Hi, our dealers keep asking for a delivery robot for mid-size restaurants, and I'd like you to start on one. Picture a life-size waitress, 1.65 m tall, pushing a three-tier trolley. She brings the food to the table, greets the guests and draws people in from the street. Guests or staff take the plates off, so she never has to hand anything over. She comes with the stock steel trays our dealers carry: two of 470 x 380 mm and one of 400 x 330, all 40 deep. Each tier takes 5 kg on the move and 10 kg standing.

The rooms are tight: at most 550 mm wide and 1 m long, and she must turn right round in a 1.2 m aisle. She should do at least 0.4 m/s, and run 16 hours on a charge at a mean draw of 45 W. Floors are tile, often wet, with falls up to 2 degrees and cover strips up to 5 mm high. The route is a 30 mm magnetic strip on the floor with 125 kHz tags at the tables. Soup gets spilled and mops go everywhere. She has to stop for people, have a stop button, and roll by hand when she's off. A guest leaning on her shoulder from the side with 60 N mustn't tip her over.

We'll build about 300 a year at a middle price; cost matters, but she stands among guests and has to look finished. Dealers deliver and service her, so keep her under 80 kg for two people and a van, and let one technician change the battery or a drive on site with hand tools. We have our own assembly hall and paint booth, and the usual job shops nearby for castings, machining, sheet metal, plastics, woodwork and electronics, plus the catalogue suppliers.

The designer's answer:

**What the dining room asks**

I budget 65 kg for the robot, so it weighs 80 kg with 15 kg of food. On a 2 degree fall, with a rolling resistance of 0.03, it needs 80 x 9.81 x (0.035 + 0.03) = 51 N, or 1.9 N m at each of two 150 mm wheels. The day needs 45 W x 16 h = 720 Wh. The hardest case is a tall figure on a narrow base, pushed at the shoulder.

**One body that turns about its middle**

1. *Figure and trolley share one chassis.* A separate figure behind a 582 mm trolley needs its full skirt depth of 414 mm. That makes 996 mm and leaves 4 mm for a hitch. With the skirt open at the front and closed by the trolley's back panel, the length is 864 mm.
2. *Two driven wheels stand 110 mm ahead of the trolley's back, with four castors round them.* The farthest corner then sweeps a radius of 512 mm, a 1.02 m circle. Wheels under the figure's mast would sweep 1.47 m and fail in the aisle.
3. *Arms and head are fixed.* Nobody needs them to move. A peg in each wrist enters a grommet in the console, so the hands seem to push.

**Keeping the tyres on the floor**

4. *Each drive hangs on a sprung trailing arm with 10 mm of travel up and down.* With six rigid wheels, a strip under the castors could lift the tyres. The spring gives 128 N at 206 mm from the pivot, which is 128 x 206 / 150 = 176 N at the tyre. The unit's own weight brings that to an estimated 200 N. A spring of 81 N would leave 136 N, too little to be sure of turning on wet tile.
5. *The pivot is low, 45 mm up and 150 mm ahead of the axle.* Braking or backing therefore unloads the tyre by only 45/150 = 0.3 of its force. At a friction of 0.6 a tyre passes 0.6 x 200 / 1.18 = 102 N, more than the 67 N that its motor gives.
6. *A 24 V planetary gear motor gives 5 N m at 60 rpm.* That is 0.47 m/s, and 2.6 times the torque needed on the fall. Each motor is 131 mm long behind its gearhead's face, so two fit end to end between the wheels. The coupling's spider carries 9 N m.
7. *The axle runs in two 6002 bearings inside a turned aluminium bell.* The tyre's centre is 4.5 mm outside the outer bearing's middle, so 200 N loads that bearing with 200 x 18.5 / 14 = 264 N. The bell also keeps mop water off the coupling.

**A tall figure on a narrow base**

8. *The front castors stand 155 mm from the centre line.* Their wheels swing 68 mm, which reaches 223 mm, just inside the cover's 230.
9. *Four anti-tip feet with 40 mm bases hang 7 mm off the floor.* Wider castors would stick out of the cover. With the castors trailing outward, the robot leans about 9 degrees before the feet carry it. With the centre of mass at an estimated 434 mm, it then holds 638 x (232 cos 9° - 434 sin 9°) / 1,385 = 74 N. On 25 mm bases it would lean 11 degrees and, across a 2 degree fall, hold only 638 x (224.5 cos 13° - 434 sin 13°) / 1,385 = 56 N.
10. *A 40 x 40 x 2 steel mast carries the figure.* A push of 60 N gives about 30 MPa at its 20 mm cable hole. The shells carry little but themselves.

**Skin, trays and soup**

11. *Skirt, torso, arms, head and shelves are vacuum-formed ABS.* At 300 a year, injection moulds of this size would have few parts to pay for them, and laid-up glass fibre needs hours of handwork per set. Forming wants draft and no undercut, so the figure is split into halves. ABS ribs back the main seams.
12. *Each tray sits in a well with 2 mm of play all round.* Steel frames under the shelves take the load: 100 N on two 20 mm side tubes gives about 14 MPa.
13. *The lowest shelf is the lid of the electrics.* Its rim hangs outside the base cover and overlaps it by 5 mm. Both lower shelves curve up 8 mm at the rear, under a silicone lip.

**Power, senses and stopping**

14. *The battery is a 25.6 V, 30 Ah lithium iron phosphate pack: 768 Wh in 6.8 kg.* Lead-acid at 35 Wh/kg would weigh 22 kg and use up the mass limit.
15. *Six Hall sensors and a tag reader ride on an ABS hanger close to the floor.* Both fields pass through plastic.
16. *Nine ultrasonic sensors watch for people:* two forward and two at the corners of the base, one at table height, and four round the tail, which swings out in turns.
17. *The stop button drops the relays that feed the motors.* At rest the motors are braked through a resistor. The main switch has a "push" position that opens this circuit, so that the motors don't brake the robot when it is pushed by hand.
18. *Cables run inside posts, mast and spine, through grommets.* Leads from above have drip loops. Each motor's leads hang in a loop that follows the arm, and end in a sealed plug.

**How the pieces are made**

- Chassis, mast and rack: sawn square tube and laser-cut plate, welded and powder-coated.
- Swing arms: laser-cut and bent, with the locating holes reamed in one jig.
- Bells, axles and pivot sleeves: turned; axles and sleeves are also ground.
- Base cover, hatch, back panel and console: laser-cut sheet, rolled or bent where needed.
- Shells and shelves: formed and trimmed. All of them are painted; the bonded seams of skirt, arms and head are filled first.
- Ribs: cut from 10 mm ABS plate, bonded in.
- Bought: gear motors, wheels, castors, feet, bearings, battery, sensors, touch screen, switches and trays.

**Assembly**

1. Weld the chassis; add castors, drive units, line sensors, boards and battery.
2. Bolt on mast, rear ladder and front posts.
3. Lower the base cover; set and lock the feet.
4. Stack frames and shelves from the bottom up, with the console before the top shelf.
5. Lower the skirt over the mast; add waistband and spine.
6. Fit the chest, then arms and head from behind, then screen and back.
7. Close the console's ends and the hatch; add scarf and trays.

**Service**

- Battery: take off the hatch, pull the plug, undo two thumb screws and slide the pack out.
- Drive: raise the robot, pull the drive's plug, take out the guide pin, pivot bolt and sleeve, and lower the unit with the covers on.

**Check against the brief**

- Height 1.65 m: met.
- Width and length: met, 490 mm over the arms and 864 mm.
- Turn in 1.2 m: met for space, 1.02 m; to be tested on wet tile. Castor scrub is estimated at 15 to 22 N m. On dry tile the motors give 0.4 x 5 / 0.075 = 27 N m. At a friction of 0.3 the tyres pass 0.4 x 0.3 x 200 / 1.09 = 22 N m, which leaves nothing over at the top of that range; with drive springs of 81 N they would pass only about 15. If it fails that test, the robot needs castors that scrub less, or tyres with more grip in the wet.
- Mass under 80 kg: met by estimate, 65 kg; the finished parts may bring it to 70.
- Tray sizes: met. Loads: met in the steel frames, 14 MPa against a yield of 235; the sag of the 3 mm ABS wells under 10 kg is to be tested, and a steel bar goes under each well if it is too much.
- Speed: met, 0.47 m/s.
- 16 hours: to be tested. 768 Wh / 45 W = 17 h, with little reserve. A pack that has lost over 6% with age falls short, so room for a larger one, and a charger to match, have to be found. At 3 A a full charge would take 10 h, longer than the night after a 16-hour day, so the robot comes with a 4 A charger. That needs 7.5 h plus the slower end of the charge, to be timed against a night of 8 h.
- Falls of 2 degrees: met for driving, missed for parking. There is no holding brake, so it may creep when parked on one. Each drive needs a spring-applied brake with a hand release; room for it has to be found. Held off while driving, the two may draw only 768 / 16 - 45 = 3 W on average.
- Strips of 5 mm: missed from rest. They pass under the feet, but I expect the drives to climb only about 3 mm without a run or a hand. So the dealer lays a tag ahead of each strip, on either side. After a halt there the controller backs the robot off and takes a run, to be tested with soup aboard. From the tag until the strip is passed, the jolt doesn't count as a jump in the motors' current, which leaves only the sensors, and later the contact edge, to guard people meanwhile.
- Side push of 60 N: met by calculation on a level floor, at the worst castor position; not shown on a fall, and to be tested there. Across 2 degrees the feet hold 638 x (232 cos 11° - 434 sin 11°) / 1,385 = 67 N. The low tyre, sprung to about 235 N and 18 mm inside the foot's edge, takes 235 x 18 / 1,385 = 3 N off that. This leaves 64 N on the fall, and 71 N on a level floor. The 4 N to spare on the fall hang on an estimated mass and centre of mass, which must first be worked out from the finished parts. The robot rocks onto its feet first, and the strong drive springs make it do so sooner.
- Floor strip and tags: to be tested on site.
- Greeting guests: to be tested. A loudspeaker in the console speaks, but it has to carry over a full room. Whether she looks finished and draws people in from the street is to be tried with the first painted robot.
- Spills and mopping: to be tested. The motors hang open under the floor plate, so their sealing has to be settled with the maker.
- Stopping for people: missed where the sensors overlook someone, and otherwise to be tested. There is no contact bumper, so all depends on the ultrasonic sensors and, once it pushes against someone, on the jump in the motors' current. A contact edge round front and tail must set the brakes as well as stop the motors; its depth has to be worked out. On the resistor alone, 80 kg at 0.47 m/s, or 8.8 J, runs on for at least 8.8 / (2 x 36 + 24) = 0.092 m, and a turn in the aisle leaves the edge only 0.6 - 0.512 = 0.088 m.
- Stop button: met, at the console's right end. It cuts off both motors, but on a fall the robot may creep afterwards until it has its brakes. Rolling by hand: to be tested, since the wheels must turn the 100:1 gearheads backward. If that takes too much force, each drive needs a clutch.
- Service with hand tools: met for the battery, missed for a drive. That comes out downward, so the robot must first be raised. The dealers need a jack that also keeps it from tipping, still to be worked out; whether one technician can then do the job on site is to be tested.
- Middle price: not costed; to be worked out from shop and catalogue prices at 300 a year.

**It can still creep or run into a guest**

The model that follows doesn't have the brakes, the contact edge, the larger battery or the jack yet. They hold up its release, and so do the tests of the side push on a fall, of turning on wet tile and of the run at a strip.

design.py (build123d, millimetres) builds the pieces and their assembly, and ends with product, the parts list, where each made piece names the folder of its shop programs. Its other words: bodies: what moves as one, the first standing still; joins: how the copies of a body hold; joints: a tree, each at 0 in the pose drawn; stops: copies that meet at the end of a range; rolls: how it runs on the floor; springs: their two ends; cables: drawn only; order: each copy with the way it comes from, and how far; show: about six seconds of the product at work; along: threaded on before the wire is fixed; carries: the load of its use; yearly: how many are made in a year; spec: the ratings, loads, sizes and flows of such a product; drives: what moves each axis; tools: tool points with their payload. Part 1 of 4:

FILE: design.py
"""Waiter robot that pushes a three-tier trolley. It drives toward -x, and x = 0 is the trolley's back."""

import math
from bisect import bisect
from functools import cache
from itertools import accumulate

from build123d import *


SIDES = (-1, 1)  # the robot's left and right
UP, DOWN, FRONT, BACK, LEFT, RIGHT = (0, 0, 1), (0, 0, -1), (-1, 0, 0), (1, 0, 0), (0, -1, 0), (0, 1, 0)
ON = (Align.CENTER, Align.CENTER, Align.MIN)
UNDER = (Align.CENTER, Align.CENTER, Align.MAX)
PITCH = {3: 0.5, 4: 0.7, 5: 0.8, 6: 1, 8: 1.25}
CLEAR = {3: 3.4, 4: 4.5, 5: 5.5, 6: 6.6, 8: 9}  # clearance holes
PILOT = {3.5: 2.8}  # for tapping screws
CLINCH = {3: (4.2, 6.3, 1.5), 4: (5.4, 7.9, 2), 5: (6.4, 8.7, 2), 6: (8.7, 11, 4)}  # self-clinching nuts: shank, body, height
INSERT_HOLE, INSERT_L, INSERT_HEAD_D, INSERT_HEAD = 8, 9.5, 9.5, 1.3  # headed M6 heat-set inserts; the knurl of 8.7 melts into the hole
RIVNUT_HOLE, RIVNUT_HEAD, RIVNUT_L = 7, (10, 1), 12  # M5 blind rivet nuts
STANDOFF_D, ACCESS_D, VENT_D = 4.2, 12, 4  # holes for a clinch standoff, for a screw's head, for weld gas
EDGE_BREAK = 0.3  # brushed on by hand before coating, where a sheet is too large for the tumbler

# Trolley
CART_L, CART_W, CART_R = 582, 460, 45
HALF_W = CART_W / 2
GROUND_GAP, TRIM_T, TRIM_H = 30, 1.5, 8  # under the sheet edges; wall and height of the rubber trim on them
SHELF_Z = (378, 678, 980)  # top faces
SHELF_H, SHELF_EDGE, SHELF_WALL, DRAFT = 48, 8, 3, 3  # the edges lean for the forming tool
SWEEP_R, SWEEP_H = 50, 28  # the top shelf curves up to the console
UPSTAND_R, UPSTAND_H = 14, 8  # the lower ones curve up at the rear, so that spills stay out of the base
LOW_SHELF_W, COVER_LAP = CART_W + 10, 6  # their edges shed outside the base cover, which rises behind the lowest one
FLASHING, FLASHING_T, FLASHING_FALL = (31, 14), 1.5, 15  # a lip on the back panel that sheds over rung and upstand: reach, height of its taped leg
POST_SEAL, POST_SEAL_T, POST_SEAL_GRIP = 35, 2, 0.6  # collars stretched over the front posts, on the lowest shelf
LOW_TRAY, LOW_TRAY_X, LOW_WELL = (470, 380), -275, 23  # size over the rim, middle, depth of its seat
TOP_TRAY, TOP_TRAY_X, TOP_WELL = (330, 400), -375, 32
TRAY_H, TRAY_T, TRAY_RIM, TRAY_R, TRAY_SLOPE, TRAY_PLAY = 40, 0.7, 12, 42, 15, 2
POST, POST_WALL = 25, 1.5
POST_X, POST_Y = -518, 207  # front posts
POST_HOLE, CAP_HOLE = 27, 12  # room for the shelf to grow with heat
REAR_POST_Y = HALF_W - POST / 2
CAP_X = (-484, -245, -62)  # black screws along each side of the lower shelves
FRAME, FRAME_WALL = 20, 1.2  # tube of the shelf frames
FRAME_Z = [z - SHELF_WALL - FRAME / 2 for z in SHELF_Z]
FRAME_FRONT_L = 420
SOCKET_X, SOCKET_H, SOCKET_BOLT = POST_X - 0.5, 42, 10  # sleeves round the front posts
SOCKET_Z = [z - SHELF_WALL - 2 - SOCKET_H for z in SHELF_Z]
STRAP_T, STRAP_BOLT_Y = 6, 85  # rear member of a shelf frame
PANEL_T = 1  # base cover, hatch and back panel
COVER_L, COVER_R, COVER_TOP = 570, 40, SHELF_Z[0] - SHELF_H - 1
TONGUE_TOP = 985  # the back panel shuts the skirt's front
TAB, TAB_T = 25, 1.5  # angles inside the base cover
TAB_X, TAB_Y, TAB_Z = -330, 60, 290
HATCH_X, HATCH_Z, HATCH, HATCH_LAP = -340, 224, (230, 164), 16  # battery hatch in the right side
SONAR_Z, SONAR_D, SONAR_L, SONAR_BEZEL = 210, 18, 16, (24, 1.5)  # flush ultrasonic sensors
CORNER_SONAR = 30  # degrees from the side, round each front corner of the base
SONAR_Y, HIGH_SONAR_DROP = 115, 28  # two in the base's front, one at table height in the middle shelf's edge
LEAD_CLIP_X = (-450, -275, -100)  # clips for its lead under the shelf
TAIL_SONAR_Z, TAIL_SONAR_ANGLES = 90, (-75, -25, 25, 75)  # four black ones in the band under the hem, from straight back
TAIL_LEAD_X, TAIL_CLIP_R, TAIL_CLIP_ANGLE = 215, 170, 45  # their leads' grommet and clips in the floor plate
CHARGE_X, CHARGE_Z, BOOT_L = -130, 260, 28  # in the right side, with a boot over its pins

# Console
CONSOLE_D, CONSOLE_Z, CONSOLE_TOP, CONSOLE_T, CONSOLE_R = 150, 932, 1060, 1.2, 8
CONSOLE_H = CONSOLE_TOP - CONSOLE_Z
NOTCH_D, NOTCH_W, NOTCH_R = 50, 224, 5
END_FRAME_T, END_PLATE_T, END_MARGIN = 4, 1.5, 9
HOOD_Y = HALF_W - END_PLATE_T
CONSOLE_BOLT_Y, CONSOLE_LEAD_Y = 160, 215
WELL_D, WELL_L = 70, 24  # keeps the stop button within the width of the arms
GRILLE, GRILLE_T, GRILLE_DROP, SPEAKER_D, SPEAKER_PITCH = 88, 3, 2, 48, 42
LEAD_HOLE, LEAD_Z, HIGH_LEAD_Z = 12, 215, SHELF_Z[1] - 36  # where leads enter a rear post

# Figure. Rows across a shell: height, front, back, half width, fullness (2 is an ellipse).
MAST_X = 128  # middle of the mast and neck, and the torso's seam
WALL, THIN_WALL, LEAN, BOND, SEAM = 3, 2.5, 2, 0.1, 0.15  # formed ABS, its draft at a seam, the gaps to a rib and to the next shell
SKIRT_X, HEM_Z, SKIRT_TOP = 3, 125, 1012
SKIRT = [(100, -132, 282, 228, 2.3), (150, -132, 282, 228, 2.3), (250, -120, 281, 224, 2.3), (400, -96, 268, 212, 2.3),
         (570, -66, 247, 196, 2.3), (690, -48, 239, 186, 2.3), (745, -40, 248, 185, 2.3), (805, -33, 267, 186, 2.3),
         (865, -32, 270, 181, 2.3), (925, -28, 254, 163, 2.3), (962, -12, 237, 139, 2.3), (992, 9, 222, 119, 2.2),
         (1002, 10, 221, 118, 2.2), (1028, 10, 221, 118, 2.2)]
BELT_X, BELT, BELT_R, BELT_Z, WAIST_Z, BELT_EDGE = 116, (224, 252), 98, 995, 1050, 7
NECK_Z, NECK_R = 1410, 52
WAIST_GAP, NECK_GAP = 1, 2  # under and over the torso's shells
TORSO = [(1034, 10, 218, 115, 2.4), (1074, 10, 218, 115, 2.4), (1105, -14, 223, 122, 2.6), (1155, -42, 231, 135, 2.8),
         (1200, -54, 236, 146, 2.8), (1235, -48, 239, 152, 2.8), (1270, -25, 239, 155, 2.8), (1305, 15, 236, 155, 2.8),
         (1340, 48, 221, 152, 2.7), (1365, 62, 204, 143, 2.6), (1383, 70, 190, 122, 2.4), (1393, 74, 183, 90, 2.2),
         (1399, 75, 181, 62, 2), (1408, 75, 181, 53, 2), (1424, 75, 181, 53, 2)]
HEAD = [(1396, 76, 180, NECK_R, 2), (1422, 76, 180, NECK_R, 2), (1432, 65, 182, 55, 2), (1443, 53, 193, 62, 2.05),
        (1457, 40, 208, 70, 2.1), (1476, 27, 226, 80, 2.15), (1495, 17, 238, 87, 2.2), (1515, 14, 243, 92, 2.2),
        (1550, 21, 245, 95, 2.2), (1580, 30, 237, 91, 2.2), (1605, 40, 223, 80, 2.15), (1622, 53, 207, 66, 2.1),
        (1636, 76, 189, 48, 2), (1645, 100, 167, 29, 2), (1650, 124, 144, 9, 2)]
HEAD_CROWN = 0.65  # the head is widest at this share of its length
VISOR_NOSE, VISOR_BROW, VISOR_TIP, VISOR_R = (12, 1507), (44, 1619), (158, 1555), 32  # seen from the side: x, z
VISOR_Z = VISOR_NOSE[1]
VISOR_T, VISOR_LAP = 2, 10
# Rows across an arm: a point on its inner curve, one on its outer curve (x, z), half thickness.
ARM = [(120, 1375, 138, 1375, 8), (104, 1368, 154, 1368, 24), (90, 1354, 167, 1354, 37), (83, 1335, 175, 1335, 45),
       (83, 1305, 179, 1305, 47), (88, 1265, 182, 1265, 45), (97, 1213, 183, 1213, 41), (112, 1130, 186, 1130, 36),
       (120, 1078, 188, 1075, 34), (121, 1058, 195, 1040, 36), (117, 1046, 197, 1005, 37), (110, 1041, 176, 974, 37),
       (101, 1039, 135, 968, 36), (86, 1037, 98, 973, 32), (50, 1033, 50, 974, 29), (16, 1029, 16, 975, 26), (-14, 1029, -14, 975, 26)]
ARM_Y, SHOULDER_Y, SHOULDER_Z = 198, 160, 1315  # the arm's seam, its flat face, the middle of that face
WRIST_X, WRIST_Z = 1.5, (ARM[-1][1] + ARM[-1][3]) / 2
WRIST_PLUG_X, PEG_D, PEG_L = 3, 8, 24  # a peg in each wrist enters a grommet in the console
SLEEVE_D, SHOULDER_PLATE_D = 72, 50
MOUNT_T, MOUNT_W, MOUNT_L, MOUNT_PCD, MOUNT_ANGLES = 4, 44, 64, 30, (0, 90, 270)  # angles that carry the arms and the head
MOUNT_SLOTS, SLOT_PLAY = (28, 53), 2  # from the angle's face; how far a screw can move each way in its slot
RIB_T, HEM_RIB_R, WAIST_RIB_W, KEEL_W, SEAM_RIB_W = 10, 188, 14, 20, 8  # ABS plate inside the shells
KNEE_Z, CHEST_Z, CHEST_RIB_H, SEAM_RIB_GAP = 570, 1265, 30, 0.2
SIDE_RIB, SHOULDER_RIB = [(112, 1055), (152, 1274)], [(144, 1356), (68, 1395)]  # ends of the ribs behind the torso's seam: y, z
HEM_POST, HEM_POST_D, HEM_POST_WALL, HEM_SCREW_R, HEM_ANGLES = 15, 12, 2.5, 203, (-95, -55, -18, 18, 55, 95)
DISH_X, DISH_Z, DISH, DISH_SLOPE, DISH_EDGE = 204, 1208, (112, 252), 30, 7  # sunk panel in the back
# 7 inch serial touch module: its board, four 3.2 holes, its glass, and the window round its 86 x 154 active area
SCREEN_Z, SCREEN_BOARD, SCREEN_PITCH, SCREEN_GLASS, SCREEN_CUT = 1212, (108, 181), (101.6, 174.6), (100, 165, 6.4), (90, 158)
GASKET, GASKET_T, BACK_PITCH, BACK_SEAT = (104, 168), 3, (80, 218), 10  # foam round the window; the back's own screws and their spot faces
SWITCH_Z, SWITCH_X, SWITCH_SEAT, BUTTON_HOLE = 1101, DISH_X - 0.6, 31, 22.5  # spot face, and the hole for a 22 mm switch (IEC 60947-5-1)
BAND_X, BAND_R, BAND_T = 55, 220, 1.5  # black band under the hem
# Rows round the scarf from back to front: upper edge and lower edge (radius, height), thickness.
SCARF = [(56, 1420, 82, 1362, 15), (56, 1422, 85, 1370, 19), (56, 1423, 86, 1381, 16), (57, 1424, 94, 1390, 22), (56, 1422, 92, 1395, 18),
         (57, 1417, 90, 1388, 21), (56, 1411, 80, 1376, 15), (56, 1405, 83, 1358, 18), (56, 1401, 82, 1348, 15)]
KNOT = (42, -38, 1424, 20)  # from the neck's middle, height, radius

# Chassis
CASTOR_H, CASTOR_D, CASTOR_W, CASTOR_TRAIL, CASTOR_T, CASTOR_PITCH = 100, 75, 25, 30, 2.5, (61.5, 51.5)
PAD, PAD_T, PAD_HOLE = (86, 76), 12, 44
CASTORS = [(x, side * y) for x, y in ((-480, 155), (95, 141)) for side in SIDES]
FLOOR_Z, FLOOR_T = CASTOR_H + PAD_T, 3
FLOOR_TOP = FLOOR_Z + FLOOR_T
HEM_RIB_Z = FLOOR_TOP + HEM_POST + INSERT_HEAD
FLOOR_WINDOWS = [(-356, -163, 122, 56), (-356, 163, 122, 56), (-455, 0, 84, 160), (-222, 0, 50, 120), (-93, 0, 90, 160), (30, 0, 70, 160), (MAST_X, 0, 44, 160)]  # middle, size
# Anti-tip feet hang under the four posts, set high enough to pass a 6 mm sill and both ends of a 3 degree ramp.
FOOT_Y, FOOT_GAP, FOOT_D, FOOT_H, FOOT_STUD = 212, 7, 40, 12, 25
FEET = [(x, side * FOOT_Y) for x in (-542, -POST / 2) for side in SIDES]
LEG_D, LEG_Z, LEG_THREAD, LEG_SPIGOT = 16, 28, 24, (10, 2.5)  # its lower end, the depth of its M8, and its pilot in the floor plate
LEG_L = FLOOR_Z - LEG_Z
RAIL, RAIL_WALL, RAIL_Y, OUTRIGGER_L = 30, 2, 110, 70
RAIL_Z, RAIL_TOP, RAIL_START = FLOOR_TOP + RAIL / 2, FLOOR_TOP + RAIL, SOCKET_X + RAIL / 2
FRONT_BAR_X = SOCKET_X - (RAIL + FRAME) / 2
SOCKET_BOLT_Z = [FLOOR_TOP + SOCKET_H - SOCKET_BOLT, *(z + SOCKET_BOLT for z in SOCKET_Z)]
PLATE_T, TAPPED_T, BRIDGE_T = 5, 6, 8  # lugs, swing arms and mast plates; plates with M6 threads, and with M8
CRUSH_D, CRUSH_WALL = 12, 1.5  # tubes that carry the M8 bolts through the rails
MAST, MAST_FOOT, MAST_PITCH, LOOM_HOLE, LOOM_Z, SPINE_LOOM_Z = 40, 120, 90, 20, 215, 1160
RAIL_END = MAST_X + MAST_PITCH / 2 + RAIL / 2
WAIST_PLATE, WAIST_PLATE_X, WAIST_PLATE_TOP = (138, 120), -7, WAIST_Z - WALL
MAST_Z, SPINE_Z = RAIL_TOP + PLATE_T, WAIST_PLATE_TOP + PLATE_T  # where the tubes begin
SPINE_FOOT, SPINE_PITCH, BELT_WINDOW = 84, 64, 88
BELT_SCREWS = [(MAST_X + 52, side * 50) for side in SIDES]
FLOOR_RIB_SCREWS = [(MAST_X - 64, side * 50) for side in SIDES]
CHEST_SCREW_Y = 80
YOKE, YOKE_EAR, YOKE_TOP = (280, 50), 24, 1391  # cross bar, width of its ears for the chest screws, top of its tongue for the head
YOKE_X, SPINE_TOP = MAST_X - MAST / 2 - TAPPED_T, SHOULDER_Z + YOKE[1] / 2
CHEST_RIB_X = YOKE_X - INSERT_HEAD - RIB_T
LOOM_BORE, SPINE_BORE, NECK_HOLE, NECK_HOLE_Y, NECK_PLUG_Z = 24, 32, 16, 34, 1250
PILLAR, SCREEN_PILLAR, BACK_PILLAR = 60, 40, 50
STRIP, STRIP_T, STRIP_RISE = (120, 38), 3, 98  # behind the screen, above and below its middle
STRIP_X = MAST_X + MAST / 2 + STRIP_T
EYE_X, EYE_Z, EYE_POST, EYE_STEM, EYE_FOOT, BRACKET_T = 92, 1556, 18, 40, 22, 2
EYE_SCREWS = [(EYE_X + 14, side * 10) for side in SIDES]

# Drives
AXLE_X, WHEEL_D, WHEEL_W, TRACK = -110, 150, 40, 400
AXLE_Z = WHEEL_D / 2
# The pivot lies low and far ahead, so that backing or braking takes only 0.3 of its force off the tyre's 200 N.
# A tyre then passes 102 N (7.6 N m) on dry tile, more than its motor gives, and 55 N (2.3 A) on wet.
ARM_L, ARM_RISE, TRAVEL = 150, 30, 10  # pivot to axle, along and up; the wheel's way up and down
PIVOT_X, PIVOT_Z = AXLE_X - ARM_L, AXLE_Z - ARM_RISE
SWING = round(math.degrees(math.asin(TRAVEL / ARM_L)), 1)
MOTOR_Y = 135  # gearhead's face
BELL_Y = MOTOR_Y + PLATE_T
MOTOR_D, GEAR_L, CAN_L, ENCODER_L, MOTOR_BOSS, MOTOR_PCD, SHAFT_D, SHAFT_L, SHAFT_FLAT = 42, 50, 67, 14, 25, 32, 8, 22, 3
PILOT_D, PILOT_MOUTH = MOTOR_BOSS + 0.03, MOTOR_BOSS + 0.8  # 25 F7 for the gearhead's boss, reamed in one jig with the bell's pin holes, and its lead-in
ARM_R, ARM_EYE_R, SEAT_W, SEAT_REACH = 38, 19, 28, 40
HEEL_W, HEEL_TRAVEL = 16, 14  # when the buffer has given 4, the arm's heel meets the bridge; the gear motor is then 2 under the floor plate
SPRING_U, SPRING_OUT = 206, 25  # from the pivot, and out from the gearhead's face
SEAT_U = SPRING_U + 1  # the seat's hole, which swings forward round the guide pin as it rises
SPRING_X, SPRING_Y = PIVOT_X + SPRING_U, MOTOR_Y + SPRING_OUT
SPRING_D, SPRING_WIRE, SPRING_COILS, SPRING_FREE, SPRING_HOLE = 22, 2.5, 12, 104, 15
HARD_WASHER = (23, 8.4, 4)  # DIN 6340, over the guide pin's shoulder and over the buffer
HARD_WASHER_Z = RAIL_TOP - HARD_WASHER[2]
PIN_D, GUIDE_PIN_L = 10, 100  # ISO 7379 shoulder screw
LUG_Y, LUG_W, LUG_TAB, LUG_PLAY, PIVOT_BORE = 123, 36, 20, 0.2, 8.2  # a tab stands in a slot of the floor plate
FORK_W = 47  # between the lugs: 3 wider than the arm over its bushes, and good within 1.5 either way
BUSH_BORE, BUSH_D, BUSH_L, BUSH_FLANGE, BUSH_T = 14, 20, 14, 26, 3  # sold 0.03 to 0.05 oversize, for a reamed 20 H7
PIVOT_TUBE_D, PIVOT_TUBE_L, PIVOT_TUBE_EDGE, END_PLAY = 26, 38, 0.5, 0.4
# The sleeve goes in through the inner lug once the arm is in the fork. The bolt clamps it to the outer lug alone, and its head sets the end play.
PIVOT_SLEEVE_D, PIVOT_SLEEVE_L, JOURNAL_L = BUSH_BORE - 0.03, 58, PIVOT_TUBE_L + 2 * BUSH_T + END_PLAY  # 14 f7
INNER_LUG_BORE, PIVOT_HEAD_PLAY, PIVOT_RELIEF = 18, 0.1, (13.5, 2)  # the head slides in this H7 bore; the grinding relief under it
PIVOT_HEAD_D = INNER_LUG_BORE - PIVOT_HEAD_PLAY
OUTER_LUG_Y = LUG_Y + PLATE_T + FORK_W
PIVOT_TUBE_Y = OUTER_LUG_Y - JOURNAL_L + BUSH_T + END_PLAY / 2
WHEEL_BAY, WHEEL_BAY_Y = (-192, -34), 126
BEARING_D, BEARING_BORE, BEARING_W, SPACER_L = 32, 15, 9, 5  # 6002
BELL_FLANGE, BELL_FLANGE_T, BELL_D, BELL_NOSE, BELL_BORE, BELL_PCD, BELL_SHOULDER = 72, 8, 52, 44, 42, 60, 28
CORNERS, DOWEL_ANGLES, WEB_ANGLES = (45, 135, 225, 315), (0, 180), range(30, 360, 60)
SEAT_Z, CHAMBER_L, BELL_NECK = 37, 33, (34, 42)  # from the bell's flange: first bearing, end of the coupling's room, cone
CLIP_Z = SEAT_Z + 2 * BEARING_W + SPACER_L
CLIP_GROOVE, CLIP_SLOT, BELL_L = 33.7, 1.3, 64  # DIN 472
COUPLING_D, COUPLING_L, COUPLING_HUB, COUPLING_Z = 25, 30, 10, 4.5
STUB_D, STUB_L, STUB_FLAT, FLAT_L, COLLAR_D, COLLAR_L = 10, 13, 4, 12.6, 19, 2
INNER_SPACER_D, INNER_SPACER_BORE, OUTER_SPACER_D, OUTER_SPACER_BORE, SPACER_EDGE = 20, BEARING_BORE + 0.1, BEARING_D - 0.1, 27, 0.3
RIM_D, RIM_BORE, WEB_T, WEB_PCD, WEB_HOLE = 130, 118, 15, 76, 24
WHEEL_Y = (TRACK - WHEEL_W) / 2  # inner face
AXLE_L = WHEEL_Y + WHEEL_W - 0.5 - BELL_Y - SEAT_Z  # from the collar outward
AXLE_FIT, AXLE_THREAD = 0.02, 16  # clearance under the wheel; depth of the M6 in the end
KEY, KEY_L, KEY_DEPTH, KEY_ROOM = 5, 12, 3, 2.3  # DIN 6885
KEY_Z = AXLE_L + 0.5 - WEB_T / 2 - 0.5
DOWEL_D, DOWEL_L, DOWEL_GRIP = 4, 8, 4  # the last is its depth in the swing arm
DOWEL_BORE, DOWEL_DRILL, DOWEL_POINT = 4.5, (3.8, 5), 6.1  # the bell's blind holes: reamed depth, the drill and its depth, its point
# A round dowel places the bell and a diamond pin clocks it, so the pitch of their holes may differ by 0.12 between bell and arm.
DIAMOND_D, DIAMOND_LAND, DIAMOND_W = DOWEL_D - 0.06, 0.8, 3.2  # its head over the lands, their width, and across the relieved sides
DIAMOND_SEAT, DIAMOND_PRESS = 3, 0.02  # its reamed hole in the arm, and its shank's oversize; the head is shut in between arm and bell
BUFFER_D, BUFFER_L, BUFFER_STUD, BUFFER_Y = 25, HARD_WASHER_Z - AXLE_Z - BELL_D / 2 - TRAVEL, 15, 162
RING_D, RING_T, RING_Z = 22, 4, HARD_WASHER_Z - GUIDE_PIN_L + 2
SEAT_RISE = round(RING_Z + RING_T + TRAVEL * SPRING_U / ARM_L + PLATE_T / 2 - PIVOT_Z, 1)  # middle of the spring's seat, over the pivot
SPRING_L = HARD_WASHER_Z - PIVOT_Z - SEAT_RISE - PLATE_T / 2

# Electrics
BATTERY, BATTERY_X, BATTERY_TRAY_T, BATTERY_LIP = (180, 260, 140), -340, 2, 12
FOAM_T, FOAM_SQUEEZE, OUTLET_X, OUTLET_Z, OUTLET_L = 5, 1.5, 55, 105, 14
CHOCK, CHOCK_PITCH = (70, 36, 40), 44  # the angle that holds the pack in, on the hatch's side: width, foot, height
CHOCK_Y = BATTERY[1] / 2 + FOAM_T - FOAM_SQUEEZE
CHOCK_SCREW_Y = CHOCK_Y + CHOCK[1] - 12
BATTERY_Z = RAIL_TOP + BATTERY_TRAY_T
STRAP_PLAY, CLAMP_W, CLAMP_X, CLAMP_END = 1, 40, BATTERY[0] / 2 + 17, BATTERY[0] / 2 + 29
DECK, DECK_X, DECK_PITCH = (186, 250), -120, (166, 150)
RESISTOR_X, RESISTOR_BODY, RESISTOR_PITCH, RESISTOR_LUG, RESISTOR_L = -85, (49, 14, 15), (39.7, 21.4), 2, 70
DECK_Z = FLOOR_TOP + PILLAR
BOARD, BOARD_T, BOARD_MARGIN, BOARD_POST, BOARD_Y = (140, 100), 1.6, 5, 8, 68
BOARD_Z = DECK_Z + BRACKET_T + BOARD_POST
LINE_BOARD, LINE_X, LINE_POST, EYE_BOARD = (170, 32), -358, 3, (100, 40)
HANGER_X, HANGER, HANGER_Z, HANGER_T, HANGER_FLANGE, HANGER_BOLT_Y = -330, (110, 180), 21, 4, 22, 60
HANGER_BOLT_X = HANGER[0] / 2 + 13
READER, READER_X, READER_PITCH = (40, 84, 12), -305, 72
MOTOR_LEAD_X, MOTOR_LOOP = -160, 40  # the motors' grommet and plugs; how far their slack loops lie ahead of these
MOTOR_PLUG_D, MOTOR_PLUG_L, MOTOR_PLUG_Y = 16, 54, 28  # under the floor plate, from its inner end
P_CLIP_W, P_CLIP_T, P_CLIP_GRIP, P_CLIP_SCREW, P_CLIP_END, P_CLIP_Y = 12, 1.4, 3, 16, 22, 45  # nylon P-clip on its fixed half
MOTOR_PLUG_Z = FLOOR_Z - P_CLIP_T - MOTOR_PLUG_D / 2
SWITCH_PLUG, SWITCH_PLUG_Z, SWITCH_LOOP_R, SWITCH_LOOP_Z = (10, 12, 36), 1170, 20, 1215  # on the spine's left; the fold in the switch's lead
DRIP_X, DRIP_Z = 40, 175  # leads that come from above sag to here before they rise to the boards
# Where the plugs stand on the boards
DRIVE_PLUGS = {"battery": (-62, 0), "charger": (-62, 26), "resistor": (-22, 2), "left motor": (-26, -42), "right motor": (18, -42), "link": (42, -42),
               "switch": (16, 42), "stop": (62, 16)}
CONTROL_PLUGS = {"left encoder": (-24, 43), "right encoder": (-6, 43), "link": (42, 43), "line": (-63, 16), "reader": (-63, -14),
                 **{f"sonar {k + 1}": (14 * (k % 5) - 48, 12 * (k // 5) - 43) for k in range(9)}, "speaker": (46, -43), "screen": (63, 16), "eyes": (63, -8)}
LINE_PLUG, EYE_PLUG = (62, -8), (0, -12)


def at(x, y, z, way=UP, toward=None):
    """The place whose z axis points along way, and whose x axis points toward."""
    return Plane((x, y, z), toward or ((0, 1, 0) if way[0] else (1, 0, 0)), way).location


def outward(side):
    return (0, side, 0)


def grid(x, y, dx, dy):
    return [(x + i * dx / 2, y + j * dy / 2) for i in SIDES for j in SIDES]


def circle(d, angles, x=0, y=0):
    return [(x + d / 2 * math.cos(math.radians(a)), y + d / 2 * math.sin(math.radians(a))) for a in angles]


def drill(d, places, reach=60):
    """Holes in the part being built, reaching to both sides of each place."""
    with Locations(*places):
        Cylinder(d / 2, 2 * reach, mode=Mode.SUBTRACT)


def break_edges(sheet, size):
    """Breaks the outline and the windows of the flat sheet being built, on both faces. Round holes stay square, for the clinch nuts."""
    if size:
        chamfer([e for face in sheet.faces().filter_by(Plane.XY) for e in face.edges() if not e.is_closed], size)


def strip(corners, t, r):
    """The section of a bent sheet, from the corners of its middle line and its inner radius."""
    with BuildSketch() as section:
        with BuildLine():
            FilletPolyline(corners, radius=r + t / 2)
        trace(line_width=t)
    return section.sketch


def turned(profile):
    """The half section of a round piece, from its (diameter, z) corners."""
    with BuildSketch(Plane.XZ) as section:
        with BuildLine():
            Polyline([(d / 2, z) for d, z in profile], close=True)
        make_face()
    return section.sketch


def lathed(profile):
    with BuildPart() as part:
        revolve(turned(profile), axis=Axis.Z)
    return part.part


def ring(d, bore, length, edge=0):
    with BuildPart() as part:
        Cylinder(d / 2, length, align=ON)
        Hole(bore / 2)
        if edge:
            chamfer(part.edges().filter_by(GeomType.CIRCLE), edge)
    return part.part


def plate(size, r, t, *holes):
    """A plate with round corners on z = 0. holes: (diameter, places)."""
    with BuildPart() as part:
        with BuildSketch():
            RectangleRounded(*size, r)
        extrude(amount=t)
        for d, places in holes:
            drill(d, places)
    return part.part


def box_tube(size, wall, length, near=(), far=()):
    """Square tube from z = 0, with holes (diameter, z) in its wall at -x and in that at +x."""
    with BuildPart() as tube:
        with BuildSketch():
            RectangleRounded(size, size, 2 * wall)
            RectangleRounded(size - 2 * wall, size - 2 * wall, wall, mode=Mode.SUBTRACT)
        extrude(amount=length)
        for side, holes in zip(SIDES, (near, far)):
            for d, z in holes:
                drill(d, [at(side * size / 2, 0, z, BACK)], 2 * wall)
    return tube.part


def folded(corners, t, r, width):
    """A bent strip, from the corners (x, z) of its middle line."""
    with BuildPart() as part:
        with BuildSketch(Plane.XZ):
            add(strip(corners, t, r))
        extrude(amount=width / 2, both=True)
    return part.part


# Sculpted shells


def blend(rows, count):
    """Rows at even steps, on curves that pass through the given ones and never overshoot them."""
    steps = [max(math.dist(a[:2], b[:2]), math.dist(a[2:4], b[2:4]), math.hypot(a[1] - b[1], a[4] - b[4])) for a, b in zip(rows, rows[1:])]
    rates = [[(v - u) / h for u, v in zip(a, b)] for a, b, h in zip(rows, rows[1:], steps)]
    slopes = [rates[0], *([2 * p * q / (p + q) if p * q > 0 else 0 for p, q in zip(a, b)] for a, b in zip(rates, rates[1:])), rates[-1]]
    starts, out = [0, *accumulate(steps)], []
    for i in range(count):
        s = starts[-1] * i / (count - 1)
        k = min(bisect(starts, s), len(steps)) - 1
        h = steps[k]
        t = (s - starts[k]) / h
        out.append([(1 + 2 * t) * (1 - t) ** 2 * a + t * (1 - t) ** 2 * h * p + t * t * (3 - 2 * t) * b + t * t * (t - 1) * h * q
                    for a, b, p, q in zip(rows[k], rows[k + 1], slopes[k], slopes[k + 1])])
    return out


def arch(ua, va, ub, vb, rise, n, crown, count=18):
    """Evenly spaced points on a superellipse that rises over the seam from a to b, highest at the share crown."""
    a, b = Vector(ua, va, 0), Vector(ub, vb, 0)
    top, fine = a + (b - a) * crown, []
    for k in range(201):
        foot = (a if k < 100 else b) - top
        h = rise * math.sin(k * math.pi / 200) ** (2 / n) if 0 < k < 200 else 0
        reach = (foot.length - math.tan(math.radians(LEAN)) * h) * abs(math.cos(k * math.pi / 200)) ** (2 / n)
        fine.append(top + foot.normalized() * reach + Vector(0, 0, h))
    run = [0, *accumulate((q - p).length for p, q in zip(fine, fine[1:]))]
    spots = [(bisect(run, run[-1] * k / count) - 1, run[-1] * k / count) for k in range(1, count)]
    return [a, *(fine[i] + (fine[i + 1] - fine[i]) * ((s - run[i]) / (run[i + 1] - run[i])) for i, s in spots), b]


def lattice(rows, inset, stations):
    """The points of a half shell over its seam plane, moved in by inset along the normals; its end rows stay flat."""
    net = [arch(*row) for row in blend(rows, stations)]
    last, wide, out = len(net) - 1, len(net[0]) - 1, []
    for i, row in enumerate(net):
        along = [net[min(i + 1, last)][j] - net[max(i - 1, 0)][j] for j in range(wide + 1)]
        normals = [along[j].cross(row[min(j + 1, wide)] - row[max(j - 1, 0)]).normalized() for j in range(wide + 1)]
        way = math.copysign(1, (row[-1] - row[0]).cross(along[0] + along[-1]).Z)
        moved = [p + n * inset * way for p, n in zip(row, normals)]
        if i in (0, last):
            square = (row[-1] - row[0]).cross(Vector(UP)).normalized()
            level = sum(p.dot(square) for p in moved) / len(moved)
            moved = [p + square * (level - p.dot(square)) for p in moved]
        out.append(moved)
    return out


def skin(rows, place, inset, root, stations):
    """The solid under a half shell, carried on past the seam by root; a root of 0 gives both halves.
    place takes (u, v, height over the seam) to the product."""
    wires = []
    for row in lattice(rows, inset, stations):
        row = [Vector(p.X, p.Y, -min(root, 2)) if j in (0, len(row) - 1) else p for j, p in enumerate(row)]
        curves = [Edge.make_spline([place(p.X, p.Y, side * p.Z) for p in row[::side]], parameters=list(range(len(row)))) for side in ((1,) if root else (1, -1))]
        if root:
            flare = (row[-1] - row[0]).normalized() * root * math.tan(math.radians(LEAN))
            feet = [row[-1] + flare - Vector(0, 0, root), row[0] - flare - Vector(0, 0, root)] if root > 2 else []
            corners = [place(*p) for p in (row[-1], *feet, row[0])]
            curves += [Edge.make_line(p, q) for p, q in zip(corners, corners[1:])]
        wires.append(Wire(curves))
    return Solid.make_loft(wires)


@cache
def skirt_body(inset, root):
    rows = [(x0, z, x1, z, w, n, 0.5) for z, x0, x1, w, n in SKIRT]
    return skin(rows, lambda x, z, h: Vector(x, h, z), inset, root, 60)


@cache
def head_body(inset, root):
    rows = [(x0, z, x1, z, w, n, 0.5 if w <= NECK_R + 3 else HEAD_CROWN) for z, x0, x1, w, n in HEAD]
    return skin(rows, lambda x, z, h: Vector(x, h, z), inset, root, 44)


@cache
def torso_loft(way, inset, root):
    """way is -1 for the front half and 1 for the back."""
    rows = [(-w, z, w, z, abs((x1 if way > 0 else x0) - MAST_X), n, 0.5) for z, x0, x1, w, n in TORSO]
    return skin(rows, lambda y, z, h: Vector(MAST_X + way * h, y, z), inset, root, 64)


@cache
def torso_body(way, inset, root):
    with BuildPart() as body:
        add(torso_loft(way, inset, root))
        with BuildSketch(Plane.XZ):  # sleeves round the shoulder mounts
            with Locations((MAST_X, SHOULDER_Z)):
                Circle(SLEEVE_D / 2 - inset)
                Rectangle(SLEEVE_D, SLEEVE_D, align=(Align.MAX if way > 0 else Align.MIN, Align.CENTER), mode=Mode.SUBTRACT)
                Rectangle(root + 0.5, SLEEVE_D - 2 * inset, align=(Align.MAX if way > 0 else Align.MIN, Align.CENTER))
        extrude(amount=SHOULDER_Y + 8 + inset, both=True)
        if way > 0:
            spread = inset * math.tan(math.radians(45 - DISH_SLOPE / 2))
            with BuildSketch(Plane.YZ.offset(DISH_X - inset)):
                with Locations((0, DISH_Z)):
                    RectangleRounded(DISH[0] + 2 * spread, DISH[1] + 2 * spread, 10 + spread)
            extrude(amount=45, taper=-DISH_SLOPE, mode=Mode.SUBTRACT)
            fillet(max(body.faces(), key=lambda f: f.area).inner_wires()[0].edges(), DISH_EDGE - inset)
    return body.part


@cache
def arm_loft(way, inset, root):
    """The right arm; way is -1 for the half toward the torso and 1 for the outer one."""
    return skin([(*row, 2.1, 0.5) for row in ARM], lambda x, z, h: Vector(x, ARM_Y + way * h, z), inset, root, 44)


def arm_body(way, inset, root):
    with BuildPart() as body:
        add(arm_loft(way, inset, root))
        if way < 0:
            split(bisect_by=Plane((0, SHOULDER_Y + inset, 0), z_dir=outward(1)))
    return body.part


def trim(xs, ys, zs):
    """Keeps what lies between these pairs of limits, in the part being built."""
    with Locations((min(xs), min(ys), min(zs))):
        Box(*(abs(b - a) for a, b in (xs, ys, zs)), align=Align.MIN, mode=Mode.INTERSECT)


def mirrored(part):
    with BuildPart() as other:
        add(part)
        mirror(about=Plane.XZ, mode=Mode.REPLACE)
    return other.part


@cache
def make_right_skirt():
    with BuildPart() as half:
        add(skirt_body(0, 1))
        trim((SKIRT_X, 400), (SEAM / 2, 300), (HEM_Z, SKIRT_TOP))
        add(skirt_body(WALL, 2), mode=Mode.SUBTRACT)
    return half.part


def make_left_skirt():
    return mirrored(make_right_skirt())


def torso_half(way):
    with BuildPart() as half:
        add(torso_body(way, 0, 1))
        trim((MAST_X + way * SEAM / 2, MAST_X + way * 300), (1 - SHOULDER_Y, SHOULDER_Y - 1), (WAIST_Z + WAIST_GAP, NECK_Z - NECK_GAP))
        add(torso_body(way, WALL, 2), mode=Mode.SUBTRACT)
    return half.part


def make_torso_front():
    return torso_half(-1)


def screen_window():
    with BuildSketch() as window:
        with Locations((0, SCREEN_Z)):
            RectangleRounded(*SCREEN_CUT, 3.5)
    return window.sketch


def back_screws():
    return grid(0, SCREEN_Z, *BACK_PITCH)


def make_torso_back():
    with BuildPart() as back:
        add(torso_half(1))
        with BuildSketch(Plane.YZ.offset(DISH_X)):
            add(screen_window())
        extrude(amount=2 * WALL, both=True, mode=Mode.SUBTRACT)
        with Locations(*[at(DISH_X, y, z, BACK) for y, z in back_screws()]):
            CounterBoreHole(CLEAR[5] / 2, BACK_SEAT / 2, DISH_X - SWITCH_X, 2 * WALL)
        with Locations(at(DISH_X, 0, SWITCH_Z, BACK)):
            CounterBoreHole(BUTTON_HOLE / 2, SWITCH_SEAT / 2, DISH_X - SWITCH_X, 2 * WALL)
    return back.part


def make_screen_gasket():
    with BuildPart() as gasket:
        with BuildSketch():
            RectangleRounded(*GASKET, 4)
            RectangleRounded(*SCREEN_CUT, 3.5, mode=Mode.SUBTRACT)
        extrude(amount=GASKET_T)
    return gasket.part


def mount_bolts(x=0, y=0):
    return circle(MOUNT_PCD, MOUNT_ANGLES, x, y)


@cache
def arm_half(way):
    with BuildPart() as half:
        add(arm_body(way, 0, 1))
        trim((WRIST_X, 300), (ARM_Y + way * SEAM / 2, ARM_Y + way * 100), (900, NECK_Z))
        add(arm_body(way, THIN_WALL, 2), mode=Mode.SUBTRACT)
        if way < 0:
            drill(INSERT_HOLE, [at(x, SHOULDER_Y, z, outward(1)) for x, z in mount_bolts(MAST_X, SHOULDER_Z)], 5)
    return half.part


def make_right_outer_arm():
    return arm_half(1)


def make_right_inner_arm():
    return arm_half(-1)


def make_left_outer_arm():
    return mirrored(arm_half(1))


def make_left_inner_arm():
    return mirrored(arm_half(-1))


def visor_outline(inset=0):
    """Seen from the side: a wedge with a round tip, which runs out past the face."""
    centre = Vector(VISOR_TIP) - Vector(VISOR_R, 0)
    low, high = (math.degrees(math.atan2(aim.Y, aim.X) % math.tau - way * math.acos(VISOR_R / aim.length))
                 for way, aim in ((-1, Vector(VISOR_NOSE) - centre), (1, Vector(VISOR_BROW) - centre)))
    with BuildSketch() as outline:
        with BuildLine():
            tip = CenterArc(centre, VISOR_R - inset, low, (high - low) % 360)
            Polyline(tip @ 1, tip @ 1 + (tip % 1) * 180, tip @ 0 - (tip % 0) * 160, tip @ 0)
        make_face()
    return outline.sketch


@cache
def make_right_head():
    with BuildPart() as half:
        add(head_body(0, 1))
        trim((0, 300), (SEAM / 2, 150), (NECK_Z, 1700))
        add(head_body(THIN_WALL, 2), mode=Mode.SUBTRACT)
        with BuildSketch(Plane.XZ):
            add(visor_outline(VISOR_LAP))
        extrude(amount=150, both=True, mode=Mode.SUBTRACT)
    return half.part


def make_left_head():
    return mirrored(make_right_head())


def make_visor():
    with BuildPart() as visor:
        with BuildSketch(Plane.XZ):
            add(visor_outline())
        extrude(amount=150, both=True)
        add(head_body(-BOND - VISOR_T, 0), mode=Mode.INTERSECT)
        add(head_body(-BOND, 0), mode=Mode.SUBTRACT)
    return visor.part


def belt_body(inset=0, root=0):
    with BuildPart() as body:
        with BuildSketch(Plane.XY.offset(WAIST_Z - inset)):
            with Locations((BELT_X, 0)):
                RectangleRounded(BELT[0] - 2 * inset, BELT[1] - 2 * inset, BELT_R - inset)
        extrude(amount=WAIST_Z - inset - BELT_Z + root, dir=DOWN, taper=-DRAFT)
        fillet(body.edges().group_by(Axis.Z)[-1], BELT_EDGE - inset)
    return body.part


def belt_window():
    with BuildSketch() as window:
        with Locations((MAST_X, 0)):
            RectangleRounded(BELT_WINDOW, BELT_WINDOW, 11)
    return window.sketch


def make_waistband():
    with BuildPart() as band:
        add(belt_body())
        add(belt_body(WALL, 1), mode=Mode.SUBTRACT)
        with BuildSketch(Plane.XY.offset(WAIST_Z)):
            add(belt_window())
        extrude(amount=-2 * WALL, mode=Mode.SUBTRACT)
        drill(CLEAR[5], [(x, y, WAIST_Z) for x, y in BELT_SCREWS + FLOOR_RIB_SCREWS], 5)
    return band.part


# Shelves and trays; a shelf's top face is its z = 0


def tray_block(size, grown, height):
    """A tray's bowl, standing on z = 0 and grown all round, carried up to height."""
    slope = math.tan(math.radians(TRAY_SLOPE))
    cut = TRAY_RIM + (TRAY_H + grown) * slope - grown / math.cos(math.radians(TRAY_SLOPE))
    with BuildPart() as block:
        with BuildSketch(Plane.XY.offset(-grown)):
            RectangleRounded(size[0] - 2 * cut, size[1] - 2 * cut, TRAY_R - cut)
        extrude(amount=height + grown, taper=-TRAY_SLOPE)
        fillet(block.edges().group_by(Axis.Z)[0], 10 + grown)
    return block.part


def make_tray(size):
    with BuildPart() as tray:
        with BuildSketch(Plane.XY.offset(TRAY_H - 4)):  # rim with a rolled edge
            RectangleRounded(*size, TRAY_R)
        extrude(amount=4)
        fillet(tray.edges().group_by(Axis.Z)[-1], 3)
        with BuildSketch(Plane.XY.offset(TRAY_H - 4)):
            RectangleRounded(size[0] - 4, size[1] - 4, TRAY_R - 2)
        extrude(amount=4 - TRAY_T, mode=Mode.SUBTRACT)
        add(tray_block(size, 0, TRAY_H))
        add(tray_block(size, -TRAY_T, TRAY_H + 5), mode=Mode.SUBTRACT)
    return tray.part


def shelf_end(top):
    return -(CONSOLE_D if top else POST) - 0.5


def shelf_body(top, inset=0, root=0):
    """The block under a shelf's skin, which runs on past its open rear end."""
    tray, tray_x, depth = (TOP_TRAY, TOP_TRAY_X, TOP_WELL) if top else (LOW_TRAY, LOW_TRAY_X, LOW_WELL)
    width, radius, height = (CART_W, SWEEP_R, SWEEP_H) if top else (LOW_SHELF_W, UPSTAND_R, UPSTAND_H)
    grown, end, low = root * math.tan(math.radians(DRAFT)) - inset, shelf_end(top), -SHELF_H - root
    with BuildPart() as body:
        with BuildSketch(Plane.XY.offset(low)):
            RectangleRounded(2 * (CART_L + grown), width + 2 * grown, CART_R + grown)
        extrude(amount=2 * SWEEP_R - low, taper=DRAFT)
        turn = math.degrees(math.acos(1 - height / radius))
        with BuildSketch(Plane.XZ):
            with BuildLine():
                sweep = CenterArc((end - radius * math.sin(math.radians(turn)), radius), radius + inset, -90, turn)
                ramp = Line(sweep @ 1, sweep @ 1 + (sweep % 1) * 30)
                Polyline(ramp @ 1, ((ramp @ 1).X, low - 1), (-CART_L - 10, low - 1), (-CART_L - 10, -inset), sweep @ 0)
            make_face()
        extrude(amount=CART_W, both=True, mode=Mode.INTERSECT)
        rear = body.part.bounding_box().max.X
        fillet([e for e in body.edges() if min(v.Z for v in e.vertices()) > -inset - 0.1 and e.center().X < rear - 0.1], SHELF_EDGE - inset)
        seat = [s + 2 * TRAY_PLAY for s in tray]
        add(tray_block(seat, inset, depth + 1).translate((tray_x, 0, -depth)), mode=Mode.SUBTRACT)
        deck = body.faces().filter_by(Plane.XY).sort_by(Axis.Z)[-1]
        fillet(deck.inner_wires()[0].edges(), SHELF_WALL + 3 - inset)
    return body.part


def post_holes():
    with BuildSketch() as holes:
        with Locations(*[(POST_X, side * POST_Y) for side in SIDES]):
            RectangleRounded(POST_HOLE, POST_HOLE, 3.5)
    return holes.sketch


def cap_screws():
    return [(x, side * POST_Y) for side in SIDES for x in CAP_X]


def shelf_skin(top):
    with BuildPart() as shelf:
        add(shelf_body(top))
        add(shelf_body(top, SHELF_WALL, 1), mode=Mode.SUBTRACT)
        split(bisect_by=Plane.YZ.offset(shelf_end(top)), keep=Keep.BOTTOM)
    return shelf.part


@cache
def make_shelf():
    with BuildPart() as shelf:
        add(shelf_skin(False))
        extrude(post_holes(), amount=2 * SHELF_WALL, both=True, mode=Mode.SUBTRACT)
        drill(CAP_HOLE, cap_screws(), 2 * SHELF_WALL)
    return shelf.part


def high_sonar():
    """On the shelf's front edge, square to its lean."""
    return Pos((SHELF_H - HIGH_SONAR_DROP) * math.tan(math.radians(DRAFT)) - CART_L, 0, -HIGH_SONAR_DROP) * Rot(0, DRAFT - 90, 0)


def make_middle_shelf():
    with BuildPart() as shelf:
        add(make_shelf())
        drill(SONAR_D, [high_sonar()], 2 * SHELF_WALL)
    return shelf.part


def make_top_shelf():
    return shelf_skin(True)


def make_post_seal():
    with BuildPart() as seal:
        with BuildSketch():
            RectangleRounded(POST_SEAL, POST_SEAL, 7)
            RectangleRounded(POST - POST_SEAL_GRIP, POST - POST_SEAL_GRIP, 2 * POST_WALL, mode=Mode.SUBTRACT)
        extrude(amount=POST_SEAL_T)
    return seal.part


def make_flashing():
    """Its origin is on the back panel, level with the shelf; its lip lies on the upstand."""
    (reach, leg), t, fall = FLASHING, FLASHING_T, math.tan(math.radians(FLASHING_FALL))
    root = UPSTAND_H - shelf_end(False) * fall
    tip = root - reach * fall
    with BuildPart() as flashing:
        with BuildSketch(Plane.XZ):
            Polygon((0, root), (0, root + leg), (-t, root + leg), (-t, root + t - t * fall), (-reach, tip + t), (-reach, tip), align=None)
        extrude(amount=HALF_W - POST, both=True)
    return flashing.part


# Ribs, bonded into the shells


def lining(body, plane, whole=True):
    """What clears the inside of a half shell over a rib's thickness; whole adds the other half, mirrored about the plane's x axis."""
    cuts = [level.to_local_coords((body & Face.make_rect(900, 900, level)).faces()[0]) for level in (plane, plane.offset(RIB_T))]
    rims = [max(cut.edges(), key=lambda e: e.length) for cut in cuts]
    points = []
    for k in range(25):
        p, normal = rims[0] @ (k / 24), (rims[0] % (k / 24)).cross(Vector(UP))
        normal *= math.copysign(1, normal.dot(cuts[0].center() - p))
        points.append(p + normal * (BOND + max(0, (rims[1].closest_points(p)[0] - p).dot(normal))))
    with BuildSketch() as outline:
        with BuildLine():
            Spline(points)
            Line(points[-1], points[0])
        make_face()
        if whole:
            split(bisect_by=Plane.ZX)
            mirror(about=Plane.XZ)
    return outline.sketch


def hem_screws():
    return circle(2 * HEM_SCREW_R, HEM_ANGLES, BAND_X)


def make_hem_rib():
    with BuildPart() as rib:
        with BuildSketch():
            add(lining(skirt_body(WALL, 2), Plane.XY.offset(HEM_RIB_Z)))
            split(bisect_by=Plane.YZ.offset(10))
            SlotCenterToCenter(2 * BAND_X, 2 * HEM_RIB_R, mode=Mode.SUBTRACT)
        extrude(amount=RIB_T)
        drill(INSERT_HOLE, hem_screws())
    return rib.part


def make_waist_rib():
    _, x0, x1, w, _ = SKIRT[-1]
    with BuildPart() as rib:
        with BuildSketch():
            add(lining(skirt_body(WALL, 2), Plane.XY.offset(SKIRT_TOP - RIB_T)))
            with Locations(((x0 + x1) / 2, 0)):
                RectangleRounded(x1 - x0 - 2 * (WALL + WAIST_RIB_W), 2 * (w - WALL - WAIST_RIB_W), 80, mode=Mode.SUBTRACT)
        extrude(amount=RIB_T)
    return rib.part


def make_skirt_keel():
    """Backs the seam between the skirt's halves."""
    level = Plane.XZ.offset(-RIB_T / 2)
    inside = level.to_local_coords((skirt_body(WALL, 2) & Face.make_rect(900, 2400, level)).faces()[0])
    with BuildPart() as keel:
        with BuildSketch():
            with Locations((MAST_X, HEM_RIB_Z + RIB_T + 2)):
                Rectangle(200, SKIRT_TOP - HEM_RIB_Z - 2 * RIB_T - 4, align=Align.MIN)
            add(inside.translate((-BOND / 2, 0)), mode=Mode.INTERSECT)
            add(inside.translate((-KEEL_W, 0)), mode=Mode.SUBTRACT)
        extrude(amount=RIB_T, dir=UP)
    return keel.part


def make_knee_rib():
    """Runs round one half of the skirt, from the keel to the free front edge."""
    level = Plane.XY.offset(KNEE_Z)
    with BuildPart() as rib:
        with BuildSketch():
            add(lining(skirt_body(WALL, 2), level, False))
            add(lining(skirt_body(WALL + KEEL_W, 2), level, False), mode=Mode.SUBTRACT)
            with Locations((SKIRT_X + 1, RIB_T)):
                Rectangle(CART_W, CART_W, align=Align.MIN, mode=Mode.INTERSECT)
        extrude(amount=RIB_T)
    return rib.part

def seam_rib(body, plane, ends, count, pick=min):
    """Backs a seam and lines its two shells up: it lies half in each. plane is one of its faces.
    It follows the shell's inside between the points nearest to ends, by the shorter way round (min) or the longer (max)."""
    cut = plane.to_local_coords((body & Face.make_rect(900, 3400, plane)).faces()[0])
    rim = cut.outer_wire()
    fine = rim.positions([k / 1500 for k in range(1500)])
    first, last = (min(range(len(fine)), key=lambda k: (fine[k] - Vector(end)).length) for end in ends)
    ways = [[fine[(a + k) % len(fine)] for k in range((b - a) % len(fine) + 1)] for a, b in ((first, last), (last, first))]
    path = pick(ways, key=len)
    turn = math.copysign(1, sum(p.cross(q).Z for p, q in zip(fine, fine[1:] + fine[:1])))
    spots = [round(k * (len(path) - 1) / count) for k in range(count + 1)]
    tangents = [(path[min(k + 8, len(path) - 1)] - path[max(k - 8, 0)]).normalized() for k in spots]
    outer, inner = ([path[k] + Vector(UP).cross(t) * turn * inset for k, t in zip(spots, tangents)] for inset in (SEAM_RIB_GAP, SEAM_RIB_W))
    with BuildPart() as rib:
        with BuildSketch():
            with BuildLine():
                for start in range(0, count, 2):
                    for points in (outer, inner):
                        ThreePointArc(*points[start:start + 3])
                Line(outer[0], inner[0])
                Line(outer[-1], inner[-1])
            make_face()
        extrude(amount=RIB_T, dir=UP)
    return rib.part


def make_arm_rib():
    x, z0, _, z1, _ = ARM[-2]
    return seam_rib(arm_loft(1, THIN_WALL, 2), Plane.XZ.offset(-ARM_Y - RIB_T / 2), [(x, z0), (x, z1)], 180, max)


def make_head_rib():
    z, x0, x1, *_ = HEAD[1]
    return seam_rib(head_body(THIN_WALL, 2), Plane.XZ.offset(-RIB_T / 2), [(x0, z + 2), (x1, z + 2)], 90, max)


def make_side_rib():
    return seam_rib(torso_loft(-1, WALL, 2), Plane.YZ.offset(MAST_X - RIB_T / 2), SIDE_RIB, 20)


def make_shoulder_rib():
    return seam_rib(torso_loft(-1, WALL, 2), Plane.YZ.offset(MAST_X - RIB_T / 2), SHOULDER_RIB, 12)


def make_floor_rib():
    with BuildPart() as rib:
        with BuildSketch():
            add(lining(torso_loft(-1, WALL, 2), Plane.XY.offset(WAIST_Z), False))
            split(bisect_by=Plane.YZ.offset(MAST_X - BELT_WINDOW / 2 - 4), keep=Keep.BOTTOM)
        extrude(amount=RIB_T)
        drill(CLEAR[5], FLOOR_RIB_SCREWS)
    return rib.part


def make_chest_rib():
    """Stands across the front shell, in front of the yoke. Its origin is in the middle of its front face."""
    level = Plane((CHEST_RIB_X, 0, CHEST_Z), RIGHT, BACK)
    inside = level.to_local_coords((torso_loft(-1, WALL, 2) & Face.make_rect(900, 2 * CHEST_RIB_H, level)).faces()[0])
    with BuildPart() as rib:
        with BuildSketch():
            Rectangle(CART_W, CHEST_RIB_H)
            for side in SIDES:
                add(inside.translate((side * BOND, 0)), mode=Mode.INTERSECT)
        extrude(amount=RIB_T, dir=UP)
        drill(INSERT_HOLE, [(side * CHEST_SCREW_Y, 0) for side in SIDES])
    return rib.part


def make_neck_ring():
    with BuildPart() as disc:
        extrude(lining(head_body(THIN_WALL, 2), Plane.XY.offset(NECK_Z)), amount=RIB_T, dir=UP)
        drill(NECK_HOLE, [(MAST_X, NECK_HOLE_Y)])
        drill(INSERT_HOLE, mount_bolts(MAST_X))
        drill(PILOT[3.5], EYE_SCREWS)
    return disc.part


def make_wrist_plug():
    with BuildPart() as plug:
        extrude(lining(arm_loft(1, THIN_WALL, 2), Plane((WRIST_PLUG_X, ARM_Y, WRIST_Z), DOWN, BACK)), amount=RIB_T, dir=UP)
        Hole((PEG_D + BOND) / 2)
    return plug.part


def make_shoulder_plate():
    with BuildPart() as disc:
        Cylinder(SHOULDER_PLATE_D / 2, RIB_T, align=ON)
        drill(INSERT_HOLE, mount_bolts())
    return disc.part


# Chassis


def mast_bolts():
    return grid(MAST_X, 0, MAST_PITCH, MAST_PITCH)


def ladder_bolts():
    return [(-POST / 2, side * RAIL_Y) for side in SIDES]


def castor_screws():
    return [p for x, y in CASTORS for p in grid(x, y, *CASTOR_PITCH)]


def hanger_screws():
    return grid(HANGER_X, 0, 2 * HANGER_BOLT_X, 2 * HANGER_BOLT_Y)


def deck_pillars():
    return grid(DECK_X, 0, *DECK_PITCH)


def tab_screws():
    return [(TAB_X, side * (HALF_W - TAB / 2)) for side in SIDES] + [(PANEL_T + TAB / 2 - COVER_L, side * TAB_Y) for side in SIDES]


def clip_screws():
    return [(MOTOR_LEAD_X - P_CLIP_SCREW, side * P_CLIP_Y) for side in SIDES]


def floor_grommets():
    return [(x, 0) for x in (MOTOR_LEAD_X, HANGER_X, TAIL_LEAD_X)]


def make_floor_plate(edge=EDGE_BREAK):
    with BuildPart() as floor:
        with BuildSketch():
            RectangleRounded(2 * (COVER_L - PANEL_T - 1), CART_W - 2, COVER_R - 1)
            split(bisect_by=Plane.YZ, keep=Keep.BOTTOM)
            SlotCenterToCenter(2 * BAND_X, 2 * (BAND_R - BAND_T))
            with Locations(*[(sum(WHEEL_BAY) / 2, side * (WHEEL_BAY_Y + 100)) for side in SIDES]):
                RectangleRounded(WHEEL_BAY[1] - WHEEL_BAY[0], 200, 8, mode=Mode.SUBTRACT)
            for x, y, *size in FLOOR_WINDOWS:
                with Locations((x, y)):
                    RectangleRounded(*size, 15, mode=Mode.SUBTRACT)
            with Locations(*[(PIVOT_X, side * (y + PLATE_T / 2)) for side in SIDES for y in (LUG_Y, OUTER_LUG_Y)]):
                Rectangle(LUG_TAB + LUG_PLAY, PLATE_T + LUG_PLAY, mode=Mode.SUBTRACT)
        extrude(amount=FLOOR_T)
        break_edges(floor, edge)
        drill(CLEAR[8], mast_bolts() + ladder_bolts() + castor_screws())
        drill(CLEAR[6], hem_screws())
        drill(CLEAR[4], deck_pillars())
        drill(LOOM_HOLE, floor_grommets())
        drill(LEG_SPIGOT[0] + LUG_PLAY, FEET)
        drill(CLINCH[5][0], tab_screws() + clip_screws())
        drill(CLINCH[4][0], hanger_screws())
    return floor.part


def make_castor_pad():
    return plate(PAD, 8, PAD_T, (8, grid(0, 0, *CASTOR_PITCH)), (PAD_HOLE, [(0, 0)]))


def leg_top():
    d, length = LEG_SPIGOT
    return [(d - 1, LEG_L + length), (d, LEG_L + length - 0.5), (d, LEG_L), (LEG_D - 1, LEG_L), (LEG_D, LEG_L - 0.5)]


def make_leg():
    """Carries an anti-tip foot. Its lower end is z = 0."""
    with BuildPart() as leg:
        revolve(turned([(0, LEG_L + LEG_SPIGOT[1]), *leg_top(), (LEG_D, 0.5), (LEG_D - 1, 0), (0, 0)]), axis=Axis.Z)
        Cylinder(8 / 2, LEG_THREAD, align=ON, mode=Mode.SUBTRACT)
        Cylinder(6.8 / 2, LEG_THREAD + 4, align=ON, mode=Mode.SUBTRACT)
    return leg.part


def make_long_rail():
    holes = [(CRUSH_D + 0.2, -POST / 2 - RAIL_START)]
    return box_tube(RAIL, RAIL_WALL, RAIL_END - RAIL_START, holes, holes)


def make_front_rail():
    return box_tube(RAIL, RAIL_WALL, 2 * POST_Y - RAIL, far=[(VENT_D, POST_Y - RAIL / 2)])


def make_mast_rail():
    holes = [(CRUSH_D + 0.2, RAIL_Y - RAIL / 2 + side * MAST_PITCH / 2) for side in SIDES]
    return box_tube(RAIL, RAIL_WALL, 2 * RAIL_Y - RAIL, holes, holes)


def make_crush_tube():
    return ring(CRUSH_D, CRUSH_D - 2 * CRUSH_WALL, RAIL)


def make_outrigger():
    return box_tube(RAIL, RAIL_WALL, OUTRIGGER_L)


def make_socket():
    """The screw's head passes the near walls, and clamps the post's far wall to the socket's."""
    return box_tube(RAIL, RAIL_WALL, SOCKET_H, [(ACCESS_D, SOCKET_BOLT)], [(CLEAR[6], SOCKET_BOLT)])


def lug(bore):
    with BuildPart() as part:
        with BuildSketch():
            Circle(LUG_W / 2)
            Rectangle(FLOOR_Z - PIVOT_Z, LUG_W, align=(Align.MIN, Align.CENTER))
            Rectangle(FLOOR_TOP - PIVOT_Z - 0.5, LUG_TAB, align=(Align.MIN, Align.CENTER))
            Circle(bore / 2, mode=Mode.SUBTRACT)
        extrude(amount=PLATE_T)
    return part.part


def make_lug():
    """The outer one. Its hole is drilled after welding, by a jig that sits in the inner lug's bore."""
    return lug(PIVOT_BORE)


def make_inner_lug():
    return lug(INNER_LUG_BORE)


def bridge_threads():
    return [(0, 0), (AXLE_X - SPRING_X, BUFFER_Y - SPRING_Y)]


def make_spring_bridge():
    """Its origin is over the spring; the buffer screws in over the axle."""
    with BuildPart() as bridge:
        with BuildSketch():
            with Locations((16, 16)):
                RectangleRounded(SPRING_X - AXLE_X + 34, SPRING_Y + 16 - RAIL_Y + RAIL / 2 - 5, 6, align=Align.MAX)
        extrude(amount=BRIDGE_T)
        drill(8, bridge_threads())
    return bridge.part


def band_section(grown=0):
    with BuildSketch() as section:
        SlotCenterToCenter(2 * BAND_X, 2 * (BAND_R + grown))
        SlotCenterToCenter(2 * BAND_X, 2 * (BAND_R - BAND_T - grown), mode=Mode.SUBTRACT)
        split(bisect_by=Plane.YZ)
    return section.sketch
